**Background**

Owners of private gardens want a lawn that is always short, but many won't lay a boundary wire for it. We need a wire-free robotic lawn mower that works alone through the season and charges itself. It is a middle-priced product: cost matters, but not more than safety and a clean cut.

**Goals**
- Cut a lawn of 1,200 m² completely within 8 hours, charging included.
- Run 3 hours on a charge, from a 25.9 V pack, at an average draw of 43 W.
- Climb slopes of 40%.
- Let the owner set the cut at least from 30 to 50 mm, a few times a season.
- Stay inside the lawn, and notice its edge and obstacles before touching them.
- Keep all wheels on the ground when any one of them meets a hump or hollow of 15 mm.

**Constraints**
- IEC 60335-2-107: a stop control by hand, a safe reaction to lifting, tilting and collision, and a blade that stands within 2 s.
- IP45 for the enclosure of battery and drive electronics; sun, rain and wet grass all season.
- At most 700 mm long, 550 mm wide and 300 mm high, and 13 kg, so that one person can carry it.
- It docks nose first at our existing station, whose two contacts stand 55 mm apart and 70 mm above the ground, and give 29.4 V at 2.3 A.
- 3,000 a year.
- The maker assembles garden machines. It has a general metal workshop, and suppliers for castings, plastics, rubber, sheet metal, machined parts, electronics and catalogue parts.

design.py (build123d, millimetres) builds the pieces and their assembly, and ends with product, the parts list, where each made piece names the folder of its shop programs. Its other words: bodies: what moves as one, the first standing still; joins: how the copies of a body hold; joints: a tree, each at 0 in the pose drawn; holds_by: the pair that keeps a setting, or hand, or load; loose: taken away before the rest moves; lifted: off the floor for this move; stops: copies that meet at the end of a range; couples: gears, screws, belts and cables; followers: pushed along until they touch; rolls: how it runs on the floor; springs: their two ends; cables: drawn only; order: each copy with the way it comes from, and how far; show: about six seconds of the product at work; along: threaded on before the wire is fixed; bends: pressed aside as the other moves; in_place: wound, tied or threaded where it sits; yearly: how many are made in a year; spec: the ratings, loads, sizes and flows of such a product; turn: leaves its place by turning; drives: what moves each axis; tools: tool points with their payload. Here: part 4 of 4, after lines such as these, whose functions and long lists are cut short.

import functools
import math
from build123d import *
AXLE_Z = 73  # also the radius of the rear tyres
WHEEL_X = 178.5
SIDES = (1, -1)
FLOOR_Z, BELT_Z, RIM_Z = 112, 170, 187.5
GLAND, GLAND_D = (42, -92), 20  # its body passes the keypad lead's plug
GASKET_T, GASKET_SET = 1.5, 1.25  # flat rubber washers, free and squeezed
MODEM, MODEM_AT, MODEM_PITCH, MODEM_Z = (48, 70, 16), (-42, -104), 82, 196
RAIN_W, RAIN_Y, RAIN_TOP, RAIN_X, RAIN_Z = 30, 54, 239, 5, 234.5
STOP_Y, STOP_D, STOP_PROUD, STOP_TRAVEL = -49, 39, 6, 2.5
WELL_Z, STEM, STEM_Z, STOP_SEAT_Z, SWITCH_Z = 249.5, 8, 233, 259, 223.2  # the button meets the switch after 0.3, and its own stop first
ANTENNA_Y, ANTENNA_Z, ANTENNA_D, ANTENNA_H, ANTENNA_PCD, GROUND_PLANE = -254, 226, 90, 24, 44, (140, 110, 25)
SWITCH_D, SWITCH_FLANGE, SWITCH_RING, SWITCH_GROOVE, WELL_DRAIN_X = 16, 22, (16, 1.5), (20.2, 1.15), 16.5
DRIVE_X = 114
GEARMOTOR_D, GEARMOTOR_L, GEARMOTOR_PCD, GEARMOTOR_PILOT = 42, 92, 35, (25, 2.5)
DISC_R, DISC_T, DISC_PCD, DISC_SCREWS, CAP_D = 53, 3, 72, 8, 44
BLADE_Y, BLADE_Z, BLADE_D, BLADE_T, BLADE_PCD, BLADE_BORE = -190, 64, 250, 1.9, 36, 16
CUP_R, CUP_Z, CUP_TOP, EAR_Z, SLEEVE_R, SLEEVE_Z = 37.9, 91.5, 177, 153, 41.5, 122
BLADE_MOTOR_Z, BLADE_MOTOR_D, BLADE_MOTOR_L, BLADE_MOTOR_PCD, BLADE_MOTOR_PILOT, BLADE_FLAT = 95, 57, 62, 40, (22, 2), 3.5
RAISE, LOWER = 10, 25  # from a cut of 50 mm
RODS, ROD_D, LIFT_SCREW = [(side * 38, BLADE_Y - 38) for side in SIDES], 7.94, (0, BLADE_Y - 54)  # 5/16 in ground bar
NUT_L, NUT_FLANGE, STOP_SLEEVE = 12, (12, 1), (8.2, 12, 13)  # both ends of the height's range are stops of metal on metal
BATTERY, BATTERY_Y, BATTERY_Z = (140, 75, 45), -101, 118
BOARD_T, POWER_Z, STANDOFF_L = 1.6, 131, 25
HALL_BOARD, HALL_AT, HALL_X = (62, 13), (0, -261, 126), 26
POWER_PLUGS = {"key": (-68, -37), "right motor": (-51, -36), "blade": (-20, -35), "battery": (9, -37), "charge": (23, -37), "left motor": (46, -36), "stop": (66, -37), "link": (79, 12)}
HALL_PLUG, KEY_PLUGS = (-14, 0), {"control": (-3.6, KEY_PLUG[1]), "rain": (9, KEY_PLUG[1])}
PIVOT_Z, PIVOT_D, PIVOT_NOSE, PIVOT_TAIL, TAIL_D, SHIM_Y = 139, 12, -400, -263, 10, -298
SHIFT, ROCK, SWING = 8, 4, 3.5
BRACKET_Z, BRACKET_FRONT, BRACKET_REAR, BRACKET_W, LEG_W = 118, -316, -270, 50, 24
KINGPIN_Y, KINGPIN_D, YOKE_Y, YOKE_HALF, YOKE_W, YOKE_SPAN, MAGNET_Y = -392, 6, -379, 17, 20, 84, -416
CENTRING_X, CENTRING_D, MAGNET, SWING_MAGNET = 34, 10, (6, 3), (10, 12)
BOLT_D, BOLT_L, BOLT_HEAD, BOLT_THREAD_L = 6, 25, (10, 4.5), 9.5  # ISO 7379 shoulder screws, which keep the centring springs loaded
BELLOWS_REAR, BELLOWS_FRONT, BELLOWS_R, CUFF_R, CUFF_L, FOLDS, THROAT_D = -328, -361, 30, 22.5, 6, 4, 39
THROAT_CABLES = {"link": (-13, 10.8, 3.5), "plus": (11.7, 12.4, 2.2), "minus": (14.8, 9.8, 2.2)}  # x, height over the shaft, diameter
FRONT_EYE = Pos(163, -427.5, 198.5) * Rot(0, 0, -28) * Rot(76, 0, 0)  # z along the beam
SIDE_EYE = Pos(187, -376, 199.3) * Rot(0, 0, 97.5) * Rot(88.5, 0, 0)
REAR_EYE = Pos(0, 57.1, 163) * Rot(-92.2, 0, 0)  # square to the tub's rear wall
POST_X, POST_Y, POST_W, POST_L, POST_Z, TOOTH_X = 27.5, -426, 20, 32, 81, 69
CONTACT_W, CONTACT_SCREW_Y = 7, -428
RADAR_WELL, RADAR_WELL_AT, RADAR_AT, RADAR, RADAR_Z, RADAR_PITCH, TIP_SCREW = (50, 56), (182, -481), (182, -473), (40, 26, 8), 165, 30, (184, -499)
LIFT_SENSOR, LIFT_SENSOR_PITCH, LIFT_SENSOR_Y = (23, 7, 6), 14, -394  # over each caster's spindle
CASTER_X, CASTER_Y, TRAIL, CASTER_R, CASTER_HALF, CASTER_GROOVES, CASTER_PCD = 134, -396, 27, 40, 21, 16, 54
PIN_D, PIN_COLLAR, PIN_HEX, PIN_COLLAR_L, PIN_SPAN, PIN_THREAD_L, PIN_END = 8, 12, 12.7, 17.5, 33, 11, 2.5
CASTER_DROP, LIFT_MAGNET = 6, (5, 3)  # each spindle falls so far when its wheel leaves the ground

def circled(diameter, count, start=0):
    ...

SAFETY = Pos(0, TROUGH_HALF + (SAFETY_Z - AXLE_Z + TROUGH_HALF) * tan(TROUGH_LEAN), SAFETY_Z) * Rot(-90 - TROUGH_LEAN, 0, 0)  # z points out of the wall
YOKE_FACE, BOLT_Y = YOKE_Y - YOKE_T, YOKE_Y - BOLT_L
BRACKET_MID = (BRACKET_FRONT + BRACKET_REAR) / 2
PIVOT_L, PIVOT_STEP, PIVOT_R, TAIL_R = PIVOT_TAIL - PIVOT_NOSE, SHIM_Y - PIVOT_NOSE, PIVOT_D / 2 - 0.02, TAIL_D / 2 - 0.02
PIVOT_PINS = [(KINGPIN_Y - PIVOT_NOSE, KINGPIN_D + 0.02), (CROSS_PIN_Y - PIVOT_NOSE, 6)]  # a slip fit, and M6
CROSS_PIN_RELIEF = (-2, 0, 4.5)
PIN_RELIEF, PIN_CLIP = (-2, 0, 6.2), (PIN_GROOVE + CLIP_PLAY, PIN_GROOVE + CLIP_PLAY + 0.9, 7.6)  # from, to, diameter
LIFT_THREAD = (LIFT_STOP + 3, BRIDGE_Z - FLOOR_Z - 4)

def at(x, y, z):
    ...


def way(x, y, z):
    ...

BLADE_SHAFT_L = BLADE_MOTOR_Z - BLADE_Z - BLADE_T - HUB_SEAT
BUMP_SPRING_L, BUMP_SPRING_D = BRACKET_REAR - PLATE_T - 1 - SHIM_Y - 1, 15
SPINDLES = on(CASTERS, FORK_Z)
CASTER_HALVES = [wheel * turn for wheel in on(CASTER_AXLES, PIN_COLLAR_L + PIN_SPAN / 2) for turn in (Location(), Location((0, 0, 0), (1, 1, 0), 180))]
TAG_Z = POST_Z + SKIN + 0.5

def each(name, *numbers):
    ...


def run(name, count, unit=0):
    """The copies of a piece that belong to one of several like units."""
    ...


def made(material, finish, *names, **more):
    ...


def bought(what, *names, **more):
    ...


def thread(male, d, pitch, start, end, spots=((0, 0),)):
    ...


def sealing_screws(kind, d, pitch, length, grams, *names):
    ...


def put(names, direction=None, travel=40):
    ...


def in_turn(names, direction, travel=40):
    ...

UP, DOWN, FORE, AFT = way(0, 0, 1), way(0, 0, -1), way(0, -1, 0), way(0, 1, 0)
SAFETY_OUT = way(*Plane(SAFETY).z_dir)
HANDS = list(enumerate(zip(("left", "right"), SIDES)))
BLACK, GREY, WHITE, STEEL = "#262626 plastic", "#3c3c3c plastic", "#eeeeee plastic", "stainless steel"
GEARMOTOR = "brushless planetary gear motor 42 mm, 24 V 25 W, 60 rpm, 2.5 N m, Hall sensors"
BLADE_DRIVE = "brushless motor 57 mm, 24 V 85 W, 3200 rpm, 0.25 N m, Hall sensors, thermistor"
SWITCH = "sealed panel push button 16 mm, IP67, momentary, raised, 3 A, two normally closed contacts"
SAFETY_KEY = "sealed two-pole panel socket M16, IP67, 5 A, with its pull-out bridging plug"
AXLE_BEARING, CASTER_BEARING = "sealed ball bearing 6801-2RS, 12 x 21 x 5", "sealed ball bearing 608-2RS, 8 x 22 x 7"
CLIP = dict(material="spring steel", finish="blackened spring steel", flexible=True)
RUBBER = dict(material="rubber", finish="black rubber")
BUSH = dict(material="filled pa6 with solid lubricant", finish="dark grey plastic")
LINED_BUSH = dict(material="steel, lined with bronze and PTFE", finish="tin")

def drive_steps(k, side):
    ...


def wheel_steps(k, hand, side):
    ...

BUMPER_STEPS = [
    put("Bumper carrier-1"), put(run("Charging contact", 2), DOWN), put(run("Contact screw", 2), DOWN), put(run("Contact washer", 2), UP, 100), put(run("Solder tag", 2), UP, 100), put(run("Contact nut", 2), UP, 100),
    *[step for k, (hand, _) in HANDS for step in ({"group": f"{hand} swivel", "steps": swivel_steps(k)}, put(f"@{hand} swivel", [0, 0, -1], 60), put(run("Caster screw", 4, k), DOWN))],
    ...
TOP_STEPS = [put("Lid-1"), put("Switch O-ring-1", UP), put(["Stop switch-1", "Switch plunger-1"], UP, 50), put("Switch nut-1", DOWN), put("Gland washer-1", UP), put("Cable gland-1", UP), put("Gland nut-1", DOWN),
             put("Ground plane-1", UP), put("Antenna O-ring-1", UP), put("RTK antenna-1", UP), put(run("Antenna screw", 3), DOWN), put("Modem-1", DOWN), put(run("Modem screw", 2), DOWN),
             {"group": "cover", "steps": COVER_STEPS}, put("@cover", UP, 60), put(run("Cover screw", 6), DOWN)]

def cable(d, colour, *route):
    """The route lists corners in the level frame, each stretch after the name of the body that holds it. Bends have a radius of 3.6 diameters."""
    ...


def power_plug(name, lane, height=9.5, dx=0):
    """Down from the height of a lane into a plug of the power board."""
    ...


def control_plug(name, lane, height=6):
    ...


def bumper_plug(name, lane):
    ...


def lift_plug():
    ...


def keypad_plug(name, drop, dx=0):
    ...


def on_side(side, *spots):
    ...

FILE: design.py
def behind(eye, length):
    return [tuple((eye * Pos(0, 0, -12 - along)).position) for along in (0, length)]


def contact_tag(side):
    return [(side * POST_X, CONTACT_SCREW_Y + 6.75, z) for z in (PIVOT_Z + 9, TAG_Z + 9)]


def through_throat(name, *end):
    """Straight through the bellows and the grommet, then aslant over the yoke's arm, clear of its edges."""
    x, height, _ = THROAT_CABLES[name]
    return (x, BRACKET_FRONT + 11, PIVOT_Z + height), "bumper", (x, BELLOWS_FRONT - 5, PIVOT_Z + height), end


product = {
    "name": "Wire-free robotic lawn mower",
    "yearly": 3000,
    "pieces": {
        **made("ASA", BLACK, "Tub", "Bumper carrier", "Blade shield"),
        **made("ASA", GREY, "Deck", "Skirt left", "Skirt right", "Bumper band", "Bumper top", "Wing left", "Wing right"),
        **made("ASA", WHITE, "Lid", "Cover"),
        **made("ASA", "#d01a1a plastic", "Stop button"),
        **made("PET", "#444444 plastic", "Keypad film", flexible=True),
        **made("foam", "black foam", "Keypad spacer"),
        **made("PA6-GF30", BLACK, "Rim", "Wheel disc", "Motor cup"),
        **made("PBT-GF30", BLACK, "Axle housing", "Caster housing"),
        **made("PP", BLACK, "Caster half"),
        **made("PA6", BLACK, "Hoop left", "Hoop right"),
        **made("TPE", BLACK, "Hub cap", "Caster cap"),
        **made("rubber NR", "black rubber", "Tyre left", "Tyre right"),
        **made("rubber EPDM", "black rubber", "Cup seal", "Bellows", "Throat grommet"),
        **made("stainless steel 304", STEEL, "Battery strap", "Ground plane", "Bridge", "Pivot bracket", "Caster fork left", "Caster fork right", "Drive washer"),
        **made("structural steel S355", "zinc steel", "Yoke"),
        **made("stainless steel 303", STEEL, "Stub axle", "Guide rod"),
        **made("stainless steel 303", STEEL, "Pivot shaft", threads=[{"male": False, "d": 6, "pitch": 1, "from": [0, PIVOT_R, PIVOT_PINS[1][0]], "to": [0, -PIVOT_R, PIVOT_PINS[1][0]]}]),
        **made("alloy steel 42CrMo4", "blackened steel", "Cross pin", threads=thread(True, 6, 1, -PIVOT_D, CROSS_PIN_RELIEF[0])),
        **made("stainless steel 303", STEEL, "Caster pin", "Caster spindle", threads=thread(True, 8, 1.25, -PIN_THREAD_L, PIN_RELIEF[0])),
        **made("stainless steel 303", STEEL, "Height screw", threads=thread(True, 8, 1.25, *LIFT_THREAD)),
        **made("stainless steel 304", STEEL, "Stop spring", "Bump spring", "Centring spring"),
        **made("stainless steel 420", STEEL, "Blade"),
        **made("aluminium 6061-T6", "aluminium", "Blade hub"),
        **made("brass C260", "brass", "Charging contact"),
        **made("FR4", "green", "Power board", "Control board", "Keypad board", "Bumper board", "Hall board"),
        **bought(GEARMOTOR, "Gearmotor", material="steel", finish="zinc steel", grams=637, threads=thread(False, 4, 0.7, 0, -8, circled(GEARMOTOR_PCD, 4))),
        **bought(GEARMOTOR, "Gearmotor shaft", material="steel", finish="steel", grams=13),
        **bought(BLADE_DRIVE, "Blade motor", material="steel", finish="black paint", grams=752, threads=thread(False, 4, 0.7, 0, -8, circled(BLADE_MOTOR_PCD, 4, 45))),
        **bought(BLADE_DRIVE, "Blade motor shaft", material="steel", finish="steel", grams=18, threads=thread(False, 4, 0.7, BLADE_SHAFT_L, BLADE_SHAFT_L - 10)),
        **bought("lithium-ion battery pack 7S2P, 25.9 V 5 Ah, with protection board and thermistor", "Battery", material="ABS", finish="#2a55a0 plastic", grams=800),
        **bought("RTK GNSS antenna with receiver, 90 mm, 5 V 1 W", "RTK antenna", material="ASA", finish="white plastic", grams=190, threads=thread(False, 4, 0.7, 0, 9, circled(ANTENNA_PCD, 3, 90))),
        **bought("sealed ultrasonic sensor 40 kHz, 5 V, in a 16 mm rubber sleeve", "Ultrasonic sensor", material="rubber", finish="#0c0c0c plastic", grams=8),  # only its sleeve is rubber
        **bought("sealed radar sensor module 60 GHz, 5 V", "Grass radar", material="PBT", finish="black plastic", grams=14),
        **bought(SWITCH, "Stop switch", material="stainless steel 304", finish=STEEL, grams=13.7, threads=thread(True, 16, 1, 0, -15)),
        **bought(SWITCH, "Switch plunger", material="stainless steel 304", finish=STEEL, grams=2.3),
        **bought(SWITCH, "Switch nut", material="nickel brass", finish="nickel", grams=2.4, threads=thread(False, 16, 1, 0, 3)),
        **bought("EPDM foam sealing cord 4.8 mm (3/16 in), joined to a ring", "Sealing cord", material="foam", finish="black foam", grams=14),
        **bought("snap-in membrane vent for a 12 mm hole", "Vent", material="PA6", finish="black plastic", grams=1),
        **bought(SAFETY_KEY, "Safety socket", material="PA6", finish="black plastic", grams=7, threads=thread(True, SWITCH_D, 1, 0, -13)),
        **bought(SAFETY_KEY, "Safety key", material="PA6", finish="black plastic", grams=5),
        **bought("panel nut M16 x 1, nylon", "Socket nut", material="PA6", finish="black plastic", grams=0.4, threads=thread(False, SWITCH_D, 1, 0, 3)),
        **bought("flat sealing washer 16 x 22 x 1.5, EPDM", "Socket gasket", grams=0.3, **RUBBER),
        **bought("flat sealing washer 20 x 24 x 1.5, EPDM", "Gland washer", grams=0.3, **RUBBER),
        **bought("push-in buffer 16 x 10 with a 10 mm stem, EPDM, 60 Shore A", "Buffer", grams=2.8, **RUBBER),
        **bought("cable tie 3.6 x 200, black, UV-stable", "Bellows tie", material="PA6", finish="black plastic", grams=0.9, flexible=True),
        **bought("sealed Hall switch with a flange, 23 x 14 x 6, 5 V, open collector, on at 6 mT, off at 4 mT", "Lift sensor", material="PBT", finish="black plastic", grams=4),
        **bought("shoulder screw ISO 7379 6 x 25, M5, stainless", "Centring bolt", material="stainless steel 304", finish=STEEL, grams=9.5, threads=thread(True, 5, 0.8, -BOLT_L, -BOLT_L - BOLT_THREAD_L)),
        **bought("cable gland M20 x 1.5, 15 mm through, with a slit seal for a plugged 5 mm lead, IP68", "Cable gland", material="PA6", finish="black plastic", grams=10, threads=thread(True, GLAND_D, 1.5, 0, -10)),
        **bought("gland locknut M20 x 1.5, nylon", "Gland nut", material="PA6", finish="black plastic", grams=1.6, threads=thread(False, GLAND_D, 1.5, 0, 5)),
        **bought("LTE and Bluetooth modem with its antennas, 5 V 2 W", "Modem", material="ABS", finish="black plastic", grams=85),
        **bought("bearing spacer 8.2 x 12 x 19, steel", "Caster spacer", material="steel", finish="steel", grams=9),
        **bought("spacer 8.2 x 12 x 13, steel", "Stop sleeve", material="steel", finish="steel", grams=6),
        **bought("self-adhesive EPDM foam tape 25 x 3, 120 long", "Battery pad", material="foam", finish="black foam", grams=1.2),
        **bought("self-adhesive clear PET dot 8 x 0.1", "Lamp window", material="PET", finish="clear"),
        **bought("rotary shaft seal 12 x 22 x 7, type AS, nbr", "Axle seal", grams=4.1, **RUBBER),
        **bought("rotary shaft seal 8 x 22 x 7, type AS, nbr", "Blade seal", grams=5.1, **RUBBER),
        **bought("flanged plain bush 12 x 14 x 9, flange 20, PTFE-lined", "Pivot bush", grams=4, **LINED_BUSH),
        **bought("flanged plain bush 10 x 12 x 9, flange 18, PTFE-lined", "Tail bush", grams=3.4, **LINED_BUSH),
        **bought("flanged plain bush 6 x 8 x 6, flange 12, plastic", "Kingpin bush", grams=0.3, **BUSH),
        **bought("shaft circlip DIN 471 12 x 1, groove 11.5 x 1.1", "Axle circlip", grams=0.5, **CLIP),
        **bought("shaft circlip DIN 471 8 x 0.8, groove 7.6 x 0.9", "Caster circlip", grams=0.24, **CLIP),
        **bought("shim ring 10 x 16 x 1, steel, DIN 988", "Spring shim", material="steel", finish="steel", grams=1),
        **bought("large or penny washer ISO7093 M6, 18 x 1.6, zinc steel", "Wheel washer", material="steel", finish="zinc steel", grams=2.8),
        **bought("large or penny washer ISO7093 M4, 12 x 1, zinc steel", "Stop washer", "Height washer", material="steel", finish="zinc steel", grams=0.8),
        **bought("solder tag M3, bent", "Solder tag", material="brass", finish="tin", grams=0.2),
        **bought("brass board pillar M3 x 25 with a 6 mm stud", "Standoff", material="brass", finish="brass", grams=5.6, threads=thread(True, 3, 0.5, -0.75, -6) + thread(False, 3, 0.5, STANDOFF_L, STANDOFF_L - 6)),
        **bought(AXLE_BEARING, "Axle bearing outer", material="steel", finish="steel", grams=3.9),
        **bought(AXLE_BEARING, "Axle bearing inner", material="steel", finish="steel", grams=2.1),
        **bought(CASTER_BEARING, "Caster bearing outer", material="steel", finish="steel", grams=8.7),
        **bought(CASTER_BEARING, "Caster bearing inner", material="steel", finish="steel", grams=3.5),
        **bought("ORING 49x2", "Housing O-ring"),
        **bought("ORING 7.5x1.5", "Height O-ring"),
        **bought("ORING 16x1.5", "Antenna O-ring", "Switch O-ring"),
        **bought("MAGNET 6x3", "Shift magnet"),
        **bought("MAGNET 10x12", "Swing magnet"),
        **bought("MAGNET 5x3", "Lift magnet"),
        **bought("flanged heat-set insert M8 x 13, brass, 10.2 over its knurl, for a 9.7 hole", "Height nut", material="brass", finish="brass", grams=3, threads=thread(False, 8, 1.25, 0, -NUT_L - NUT_FLANGE[1])),
        **bought("ISO2338 6x55", "Kingpin"),
        **bought("TAPPING 4.2x13", "Stop screw", "Strap screw", "Shield screw", finish=STEEL),
        **bought("TAPPING 4.2x16", "Deck screw", "Skirt screw", "Housing screw", "Tip screw", "Wing screw", "Caster screw", finish=STEEL),
        **sealing_screws("thread-forming pan head 4.2", 4.2, -1.4, 16, 2.7, "Lid screw", "Cover screw"),
        **bought("TAPPING 4.2x19", "Bumper screw", finish=STEEL),
        **bought("TAPPING 2.9x9.5", "Rain electrode", "Modem screw", "Power board screw", "Hall board screw", "Bumper board screw", "Lift sensor screw", finish=STEEL),
        **bought("TAPPING 2.9x16", "Disc screw", "Caster wheel screw", "Radar screw", finish=STEEL),
        **bought("ISO7045 M3x6", "Control board screw"),
        **bought("ISO7045 M3x10", "Contact screw", finish="brass"),
        **bought("ISO7380 M4x8", "Height end screw", finish=STEEL),
        **bought("ISO7380 M4x10", "Bridge screw", finish=STEEL),
        **bought("ISO7380 M4x12", "Hub screw", finish=STEEL),
        **bought("ISO7380 M4x14", "Hoop screw", finish=STEEL),
        **bought("ISO7380 M5x8", "Blade screw", finish=STEEL),
        **bought("ISO7380 M6x12", "Wheel screw", finish=STEEL),
        **sealing_screws("button head M4", 4, 0.7, 10, 1.6, "Rod screw", "Blade motor screw"),
        **sealing_screws("button head M4", 4, 0.7, 12, 1.8, "Antenna screw"),
        **sealing_screws("button head M4", 4, 0.7, 16, 2.2, "Bracket bolt"),
        **sealing_screws("socket head M4", 4, 0.7, 10, 2.2, "Gearmotor screw"),
        **bought("ISO4026 M5x8", "Hub set screw", finish=STEEL),
        **bought("ISO4026 M5x5", "Axle set screw"),
        **bought("ISO7040 M5", "Centring nut", finish=STEEL),
        **bought("DIN137 M3", "Contact washer", finish=STEEL),
        **bought("ISO10511 M3", "Standoff nut", "Contact nut"),
        **bought("ISO10511 M4", "Bracket nut", "Hoop nut", finish=STEEL),
        **bought("ISO4032 M8", "Caster nut", finish=STEEL),
    },
    "bodies": {
        "chassis": ["Tub-1"],
        **{f"{hand} wheel": [*[f"{name}-{k + 1}" for name in ("Gearmotor shaft", "Stub axle", "Axle circlip", "Drive washer", "Rim", "Wheel disc", "Wheel washer", "Wheel screw", "Hub cap")], f"Tyre {hand}-1",
                             *run("Axle bearing inner", 2, k), *run("Axle set screw", 2, k), *run("Disc screw", DISC_SCREWS, k)] for k, (hand, _) in HANDS},
        "height screw": ["Height screw-1", "Height O-ring-1", "Height washer-1", "Height end screw-1"],
        "cup": ["Motor cup-1", "Height nut-1", "Stop sleeve-1", "Blade seal-1", "Blade motor-1", "Blade shield-1", *run("Blade motor screw", 4), *run("Shield screw", 4)],
        "blade": ["Blade motor shaft-1", "Blade hub-1", "Hub set screw-1", "Hub screw-1", "Blade-1", *run("Blade screw", 4)],
        "gimbal": ["Pivot shaft-1", "Cross pin-1", "Spring shim-1", "Yoke-1", "Kingpin-1", "Shift magnet-1", "Swing magnet-1", *run("Centring spring", 2)],
        **{f"{hand} centring bolt": [f"Centring bolt-{k + 1}", f"Centring nut-{k + 1}"] for k, (hand, _) in HANDS},
        "bumper": ["Bumper carrier-1", "Bumper band-1", "Bumper top-1", "Wing left-1", "Wing right-1", "Bumper board-1", "Bellows tie-2", *run("Bumper screw", 6), *run("Caster screw", 8),
                   *[copy for name in ("Wing screw", "Ultrasonic sensor", "Radar screw", "Lift sensor screw", "Caster bearing outer") for copy in run(name, 4)],
                   *[copy for name in ("Tip screw", "Grass radar", "Bumper board screw", "Charging contact", "Contact screw", "Contact washer", "Solder tag", "Contact nut", "Caster housing", "Kingpin bush", "Buffer", "Lift sensor") for copy in run(name, 2)]],
        **{f"{hand} swivel": [*run("Caster bearing inner", 2, k), f"Caster spacer-{k + 1}"] for k, (hand, _) in HANDS},
        **{f"{hand} fork": [f"Caster fork {hand}-1", f"Hoop {hand}-1", *run("Hoop screw", 2, k), *run("Hoop nut", 2, k), *run("Caster bearing inner", 2, k + 2), f"Caster spacer-{k + 3}",
                            *[f"{name}-{k + 1}" for name in ("Caster spindle", "Lift magnet", "Caster pin")], *each("Caster nut", k + 1, k + 3), *each("Caster circlip", k + 1, k + 3)] for k, (hand, _) in HANDS},
        **{f"{hand} caster wheel": [*run("Caster half", 2, k), *run("Caster wheel screw", 4, k), *run("Caster bearing outer", 2, k + 2), f"Caster cap-{k + 1}"] for k, (hand, _) in HANDS},
        "stop button": ["Stop button-1", "Stop washer-1", "Stop screw-1"],
        "plunger": ["Switch plunger-1"],
        "safety key": ["Safety key-1"],
    },
    "joins": [
        ["Vent-1", "Tub-1", "snap"], ["Cup seal-1", "Tub-1", "press"], ["Throat grommet-1", "Tub-1", "press"],
        ["Bellows-1", "Tub-1", "press"], ["Bellows tie-1", "Bellows-1", "tie"], ["Bellows tie-2", "Bumper carrier-1", "tie"],  # each tie squeezes a cuff on its collar
        ["Keypad board-1", "Cover-1", "glue"], ["Keypad spacer-1", "Keypad board-1", "glue"], ["Keypad film-1", "Keypad spacer-1", "glue"],
        *[[window, "Keypad film-1", "glue"] for window in run("Lamp window", 3)], ["Battery pad-1", "Battery strap-1", "glue"], ["Blade seal-1", "Motor cup-1", "press"], ["Stop sleeve-1", "Motor cup-1", "glue"],
        ["Height nut-1", "Motor cup-1", "press"],  # a knurled insert that is pressed in hot, drawn smooth
        ["Shift magnet-1", "Pivot shaft-1", "glue"], ["Swing magnet-1", "Yoke-1", "glue"],
        *[[f"Lift magnet-{k}", f"Caster spindle-{k}", "glue"] for k in (1, 2)], *[[buffer, "Bumper carrier-1", "press"] for buffer in run("Buffer", 2)],
        # Bushes and lip seals are sold over size, and drawn at their nominal size
        ["Kingpin bush-1", "Bumper carrier-1", "press"], ["Kingpin bush-2", "Bumper band-1", "press"],
        *[[bush, "Pivot bracket-1", "press"] for bush in ("Pivot bush-1", "Tail bush-1")],
        *[[sensor, "Bumper top-1", "snap"] for sensor in run("Ultrasonic sensor", 4)], ["Ultrasonic sensor-5", "Tub-1", "snap"],
        *[[f"{piece}-{k}", f"{seat}-{k}", join] for k in (1, 2) for piece, seat, join in (("Axle seal", "Axle housing", "press"), ("Hub cap", "Wheel disc", "snap"))],
        *[[f"Caster cap-{k + 1}", f"Caster half-{2 * k + 1}", "snap"] for k in (0, 1)],
        *[[f"Axle bearing outer-{k + 1}", f"Axle housing-{k // 2 + 1}", "press"] for k in range(4)],
        *[[f"Caster bearing outer-{k + 1}", f"Caster housing-{k // 2 + 1}", "press"] for k in range(4)],
        *[[f"Caster bearing outer-{k + 5}", f"Caster half-{half}", "press"] for k, half in enumerate((2, 1, 4, 3))],
    ],
    "joints": [
        *[{"name": f"{hand} wheel", "type": "hinge", "on": "chassis", "moves": f"{hand} wheel", "at": [side * WHEEL_X, 0, AXLE_Z], "axis": [1, 0, 0]} for _, (hand, side) in HANDS],
        {"name": "height key", "type": "hinge", "on": "chassis", "moves": "height screw", "at": at(*LIFT_SCREW, FLOOR_Z), "axis": DOWN, "range": [-LOWER * 360 / 1.25, RAISE * 360 / 1.25], "holds_by": ["Height O-ring-1", "Tub-1"]},
        {"name": "cutting height", "type": "slide", "on": "chassis", "moves": "cup", "at": at(0, RODS[0][1], EAR_Z), "axis": UP, "range": [-LOWER, RAISE]},
        {"name": "blade", "type": "hinge", "on": "cup", "moves": "blade", "at": at(0, BLADE_Y, BLADE_Z), "axis": DOWN},
        {"name": "pivot", "type": "turn-slide", "on": "chassis", "moves": "gimbal", "at": at(0, BRACKET_MID, PIVOT_Z), "axis": AFT, "range": {"slide": [0, SHIFT], "turn": [-ROCK, ROCK]}, "lifted": True},
        {"name": "swing", "type": "hinge", "on": "gimbal", "moves": "bumper", "at": at(0, KINGPIN_Y, PIVOT_Z), "axis": UP, "range": [-SWING, SWING]},
        *[{"name": f"{hand} centring", "type": "slide", "on": "gimbal", "moves": f"{hand} centring bolt", "at": at(side * CENTRING_X, YOKE_Y, PIVOT_Z), "axis": AFT, "range": [0, 2.2]} for _, (hand, side) in HANDS],
        *[{"name": f"{hand} swivel", "type": "hinge", "on": "bumper", "moves": f"{hand} swivel", "at": list(SPINDLES[k].position), "axis": [0, 0, 1]} for k, (hand, _) in HANDS],
        *[{"name": f"{hand} drop", "type": "slide", "on": f"{hand} swivel", "moves": f"{hand} fork", "at": list(SPINDLES[k].position), "axis": [0, 0, -1], "range": [0, CASTER_DROP], "lifted": True} for k, (hand, _) in HANDS],
        *[{"name": f"{hand} caster wheel", "type": "hinge", "on": f"{hand} fork", "moves": f"{hand} caster wheel", "at": list(CASTER_HALVES[2 * k].position), "axis": [1, 0, 0]} for k, (hand, _) in HANDS],
        {"name": "stop", "type": "slide", "on": "chassis", "moves": "stop button", "at": at(0, STOP_Y, WELL_Z), "axis": DOWN, "range": [0, STOP_TRAVEL]},
        {"name": "safety key", "type": "slide", "on": "chassis", "moves": "safety key", "at": at(*SAFETY.position), "axis": SAFETY_OUT, "range": [0, 15], "loose": True},
        {"name": "switch", "type": "slide", "on": "chassis", "moves": "plunger", "at": at(0, STOP_Y, SWITCH_Z), "axis": DOWN, "range": [0, STOP_TRAVEL]},
    ],
    "stops": [
        {"joint": "cutting height", "at": -LOWER, "between": ["Height nut-1", "Height screw-1"]}, {"joint": "cutting height", "at": RAISE, "between": ["Stop sleeve-1", "Bridge-1"]},
        *[{"joint": "pivot.slide", "at": end, "between": ["Cross pin-1", "Pivot bracket-1"]} for end in (0, SHIFT)],
        *[{"joint": "pivot.turn", "at": end, "between": ["Cross pin-1", "Pivot bracket-1"]} for end in (-ROCK, ROCK)],
        *[{"joint": "swing", "at": side * SWING, "between": [f"Buffer-{k + 1}", "Tub-1"]} for k, (_, side) in HANDS],
        *[{"joint": f"{hand} centring", "at": 0, "between": [f"Centring nut-{k + 1}", "Yoke-1"]} for k, (hand, _) in HANDS],
        *[{"joint": f"{hand} drop", "at": 0, "between": [f"Caster spindle-{k + 1}", f"Caster bearing inner-{2 * k + 1}"]} for k, (hand, _) in HANDS],
        *[{"joint": f"{hand} drop", "at": CASTER_DROP, "between": [f"Caster circlip-{k + 1}", f"Caster bearing inner-{2 * k + 2}"]} for k, (hand, _) in HANDS],
        {"joint": "stop", "at": 0, "between": ["Stop washer-1", "Cover-1"]}, {"joint": "stop", "at": STOP_TRAVEL, "between": ["Stop button-1", "Cover-1"]},
    ],
    "couples": [{"follows": "cutting height", "drive": "height key", "ratio": 1.25 / 360, "between": ["Height nut-1", "Height screw-1"]}],
    "followers": [{"joint": "switch", "between": ["Switch plunger-1", "Stop screw-1"], "toward": -1},
                  *[{"joint": f"{hand} centring", "between": [f"Centring bolt-{k + 1}", "Bumper carrier-1"], "toward": -1} for k, (hand, _) in HANDS]],
    "bends": [[buffer, "Tub-1"] for buffer in run("Buffer", 2)],
    "springs": [
        {"copy": "Bellows-1", "from": ["chassis", at(0, BELLOWS_REAR, PIVOT_Z)], "to": ["bumper", at(0, BELLOWS_FRONT, PIVOT_Z)]},  # a boot that folds, with next to no force
        {"copy": "Bump spring-1", "from": ["gimbal", at(0, SHIM_Y + 1, PIVOT_Z)], "to": ["chassis", at(0, SHIM_Y + 1 + BUMP_SPRING_L, PIVOT_Z)]},
        *[{"copy": f"Centring spring-{k + 1}", "from": ["gimbal", at(side * CENTRING_X, YOKE_FACE, PIVOT_Z)], "to": [f"{hand} centring bolt", at(side * CENTRING_X, BOLT_Y, PIVOT_Z)]} for k, (hand, side) in HANDS],
        {"copy": "Stop spring-1", "from": ["chassis", at(0, STOP_Y, WELL_Z)], "to": ["stop button", at(0, STOP_Y, STOP_SEAT_Z)]},
    ],
    "rolls": {"along": [0, -1, 0], "wheels": [*[[f"{hand} wheel", f"Tyre {hand}-1"] for _, (hand, _) in HANDS], *[[f"{hand} caster wheel", *run("Caster half", 2, k)] for k, (hand, _) in HANDS]]},
    "drives": [
        *[{"joint": f"{hand} wheel", "by": [f"Gearmotor-{k + 1}", f"Gearmotor shaft-{k + 1}"], "rated": 2.5, "peak": 5, "speed": 360} for k, (hand, _) in HANDS],
        {"joint": "blade", "by": ["Blade motor-1", "Blade motor shaft-1"], "rated": 0.25, "peak": 0.35, "speed": 19200},
    ],
    "tools": [{"on": "Blade-1", "at": at(0, BLADE_Y, BLADE_Z), "payload_kg": 0}],
    # Rails, all on the power board:
    #   pack     25.9 V, 10 A fuse; from the battery (protection board and thermistor inside), by the battery lead
    #   dock     29.4 V, 2.3 A, 4 A fuse and diode into the pack; from the two contacts, by the red and the black wire
    #   system   the pack through a 2 A fuse, the safety key and a transistor that the ON/OFF key or the dock turns on and the processor holds.
    #            It feeds the converters and the coil of K1: switched off, or with the key pulled, nothing draws current and no motor can be fed
    #   motors   the pack through relay K1 (10 A), then a transistor that charges the capacitors in 20 ms after K1 has closed.
    #            The processor measures this rail, and so finds either one stuck. Dropped out, K1 puts a 3.3 ohm resistor on it.
    #            The bridges brake into it, and stop the blade within two seconds; a chopper keeps the rail, which feeds them, at 24 V until then.
    #            Should they or the chopper's controller fail, the resistor stays on, and their diodes slow the blade
    #   5 V      LM2596, 3 A; by the link cable to the control board, and from there to antenna, modem, rear ultrasonic sensor and, through a fuse, the bumper board
    #   12 V     L7812, 0.5 A; the gate drive of the wheels' bridges
    #   3.3 V    an AMS1117 on the power board and one on the control board, 0.8 A each; processors, keypad, Hall board
    # Each motor has its own STM32G030, which measures its current, and one cable for three phases and its Hall sensors:
    #   wheels   1.2 A, 2.4 A peak; a DRV8312 (3.5 A, 6.5 A peak), Micro-Fit plug (5 A a pin), 0.5 mm2 a phase
    #   blade    4.5 A, 6.3 A peak; three DRV8145 half bridges (19 milliohm each), Mini-Fit plug (9 A a pin), 0.75 mm2 a phase; its thermistor makes the controller back off
    # Stop button: its first contact feeds the coil of K1, by the stop cable. Its second, the two lift sensors and the watchdog each clear a latch on the control board,
    #   which keeps K1 open until the START key is pressed; the watchdog also resets the processor.
    # A lift sensor over each caster's spindle goes to the bumper board. Both casters down clear the latch by a core of their own; one alone, or a tilt
    #   that the inertial sensor tells, makes the processor stop the blade.
    # The bumper's ultrasonic sensors, grass radars and the swing's Hall sensor go to the bumper board, and by a serial line to the control board.
    # The rear ultrasonic sensor goes straight to the control board, whose processor keeps the blade standing whenever the mower backs.
    # The Hall board (bumper pushed back) and the rain electrodes (through the keypad) go to analogue inputs; antenna and modem to serial ports.
    # No plug fits a socket with other voltages on its pins.
    # Each cable holds all the cores of its plug. The rain wires end in sleeves crimped on the screws' tips
    # The lid's cables have loops
    "cables": [
        *[cable(4.5, "black", "chassis", *on_side(side, (DRIVE_X - GEARMOTOR_L, -6, 76), (5, -6, 76), (5, -6, 122), (5, -54, 123), (78, -54, 123), (78, -54, 172)), *power_plug(f"{hand} motor", 172)) for _, (hand, side) in HANDS],
        cable(5, "black", "cup", (-6, BLADE_Y - 15, BLADE_MOTOR_Z + BLADE_MOTOR_L), (-6, BLADE_Y - 15, 184), "chassis", (4, -70, 186), *power_plug("blade", 174, 13)),
        cable(3, "red", "chassis", *[(SAFETY * Pos(0, 0, GASKET_SET - z)).position for z in (20, 36)], (0, -2, 124), (0, -59, 124), (POWER_PLUGS["key"][0], -59, 124), (POWER_PLUGS["key"][0], -59, 168), *power_plug("key", 168, 7)),
        cable(5, "red", "chassis", (14, -75, BATTERY_Z + BATTERY[2]), (14, -75, 182), *power_plug("battery", 182)),

        cable(2.2, "red", "chassis", *power_plug("charge", 169, dx=-2)[::-1], (53, -150, 169), (53, -245, 152), *through_throat("plus", 21, -410, 149.5), *contact_tag(-1)),
        cable(2.2, "black", "chassis", *power_plug("charge", 169, dx=2)[::-1], (57, -150, 169), (57, -245, 149), *through_throat("minus", 22, -392, 156), *contact_tag(1)),
        cable(3.5, "grey", "chassis", (0, STOP_Y, SWITCH_Z - 33), (0, STOP_Y, 175), (12, 34, 175), (66, 34, 175), *power_plug("stop", 175, 7)),
        cable(3.5, "grey", "chassis", *power_plug("link", 182, 6)[::-1], *control_plug("link", 182)),
        cable(3.5, "grey", "chassis", *control_plug("bumper", 179, 4.2)[::-1], (-58, -150, 170), (-58, -250, 155), *through_throat("link", -19, -390, 157), *bumper_plug("link", -390)),
        cable(3.5, "grey", "chassis", *control_plug("hall", 179)[::-1], (-52, -150, 169), (-52, -250, 145), *[(HALL_PLUG[0], HALL_AT[1], z) for z in (145, HALL_AT[2] + BOARD_T + 4.2)]),
        cable(4, "black", "chassis", (0, ANTENNA_Y, ANTENNA_Z), (0, ANTENNA_Y, 198), (24, -50, 196), *control_plug("antenna", 192)),
        cable(2, "black", "chassis", *behind(REAR_EYE, 8), (0, 37, 181), *control_plug("rear", 181)),
        cable(3, "black", "chassis", (MODEM_AT[0] - 14, MODEM_AT[1] + MODEM[1] / 2, 188), (MODEM_AT[0] - 14, -52, 188), (-100, -30, 190), (-92, 25, 190), (-54, 25, 188), *control_plug("modem", 188)),
        cable(5, "grey", "chassis", *keypad_plug("control", 21)[::-1], (GLAND[0], -5, 219), (*GLAND, 256), (*GLAND, 179), (100, -40, 190), (88, 36, 194), (44, 36, 192), *control_plug("keypad", 184, 4.2)),
        *[cable(1.2, "blue", "chassis", *on_side(side, (RAIN_X, RAIN_Y - 9.4, RAIN_Z), (RAIN_X, RAIN_Y - 16, RAIN_Z)), *keypad_plug("rain", 9, 0.6 * side)) for side in SIDES],
        *[cable(2, "black", "bumper", *on_side(side, *behind(FRONT_EYE, 8), (146, -398, 181), (70, -388, 181)), *bumper_plug(f"{hand} front", -388)) for _, (hand, side) in HANDS],
        *[cable(2, "black", "bumper", *on_side(side, *behind(SIDE_EYE, 8), (148, -392, 184), (70, -394, 185)), *bumper_plug(f"{hand} side", -394)) for _, (hand, side) in HANDS],
        *[cable(2, "black", "bumper", *on_side(side, (174, RADAR_AT[1] + RADAR[1] / 2, 171.5), (174, -453.5, 175.8), (155, -410, 175.8), (100, -403, 176), (70, -380, 177)), *bumper_plug(f"{hand} radar", -380)) for _, (hand, side) in HANDS],
        *[cable(2, "black", "bumper", *on_side(side, (CASTER_X - LIFT_SENSOR[0] / 2, LIFT_SENSOR_Y, 177), (108, LIFT_SENSOR_Y, 177), (80, -416, 183), *lift_plug())) for side in SIDES],
    ],
    "order": [
        put("Tub-1"), put("Cup seal-1", UP, 90), put("Vent-1", DOWN), put("Socket gasket-1", SAFETY_OUT), put(["Safety socket-1", "Safety key-1"], SAFETY_OUT, 60),
        {"put": ["Socket nut-1"], "path": [[-20 * v for v in SAFETY_OUT], way(0, 0, 120)]}, put(run("Guide rod", 2), UP, 90), put(run("Rod screw", 2), DOWN),
        *[step for k, (hand, side) in HANDS for step in ({"group": f"{hand} drive", "steps": drive_steps(k, side)}, put(f"@{hand} drive", [side, 0, 0], 140), put(run("Housing screw", 4, k), [side, 0, 0]))],
        {"group": "cup", "steps": [put("Motor cup-1"), put("Height nut-1", DOWN), put("Blade seal-1", UP, 100), put(["Blade motor-1", "Blade motor shaft-1"], UP, 120), put(run("Blade motor screw", 4), DOWN)]},
        put("@cup", UP, 130), {"group": "height screw", "steps": [put("Height screw-1"), put("Height O-ring-1", UP, 90)]}, put("@height screw", DOWN, 90),
        put("Stop sleeve-1", UP), put("Bridge-1", UP), put(run("Bridge screw", 2), UP), put("Height washer-1", UP), put("Height end screw-1", UP),
        put("Hall board-1", UP, 80), put(run("Hall board screw", 2), UP, 80),
        {"group": "bracket", "steps": [put("Pivot bracket-1"), {"put": ["Pivot bush-1"], "path": [way(0, 12, 0), way(0, 0, 40)]}, {"put": ["Tail bush-1"], "path": [way(0, -12, 0), way(0, 0, 40)]}]},
        put("@bracket", UP, 80), put(run("Bracket bolt", 4), DOWN), put(run("Bracket nut", 4), UP, 80), put("Bump spring-1", UP, 70), put("Spring shim-1", UP, 70), put("Throat grommet-1", FORE), put("Bellows-1", FORE),
        {"group": "bumper", "steps": BUMPER_STEPS}, put("@bumper", FORE, 110), put("Cross pin-1", UP, 80), {"put": run("Bellows tie", 2), "in_place": "tied"},
        {"group": "boards", "steps": [put("Power board-1"), put(run("Standoff", 4), UP), put(run("Standoff nut", 4), DOWN), put("Control board-1", UP), put(run("Control board screw", 4), UP)]},
        put("@boards", UP, 80), put(run("Power board screw", 4), UP, 80), put("Battery-1", UP, 80),
        {"group": "strap", "steps": [put("Battery strap-1"), put("Battery pad-1", DOWN)]}, put("@strap", UP, 80), put(run("Strap screw", 2), UP, 80),
        put("Ultrasonic sensor-5", way(*Plane(REAR_EYE).z_dir), 30), put("Sealing cord-1", UP), {"group": "top", "steps": TOP_STEPS}, put("@top", UP, 60), put(run("Lid screw", 6), DOWN, 100),
        put("Blade hub-1", DOWN), put("Hub set screw-1", way(math.sqrt(0.5), math.sqrt(0.5), 0), 20), put("Hub screw-1", DOWN),
        put("Deck-1", DOWN, 70), put(run("Deck screw", 6), DOWN, 70), put(["Skirt left-1", "Skirt right-1"], DOWN), put(run("Skirt screw", 6), DOWN),
        put("Blade shield-1", DOWN, 60), put(run("Shield screw", 4), DOWN), put("Blade-1", DOWN), put(run("Blade screw", 4), DOWN),
        *[step for k, (hand, side) in HANDS for step in ({"group": f"{hand} wheel", "steps": wheel_steps(k, hand, side)}, put(f"Drive washer-{k + 1}", [side, 0, 0]), put(f"@{hand} wheel", [side, 0, 0], 70),
                                                          *in_turn([f"Wheel washer-{k + 1}", f"Wheel screw-{k + 1}", f"Hub cap-{k + 1}"], [side, 0, 0]))],
    ],
    "show": [
        {"move": {"height key": -3600}, "seconds": 1},
        {"move": {"roll": 450, "blade": 2880}, "seconds": 2.5, "steady": True},
        {"move": {"swing": SWING, "blade": 3060}, "seconds": 0.2},
        {"move": {"pivot.slide": SHIFT, "swing": 0, "blade": 3240}, "seconds": 0.3},
        {"move": {"pivot.slide": 0, "left swivel": 180, "right swivel": -180, "blade": 4000}, "seconds": 0.8},
        {"move": {"roll": 250, "blade": 5400}, "seconds": 1.3, "steady": True},
        {"move": {"stop": STOP_TRAVEL, "blade": 5760}, "seconds": 0.5},
    ],
    "spec": {"grams": 11200, "size": [None, None, 263], "volts": 25.9, "watts": 43, "run_hours": 3, "ip": 45},
}
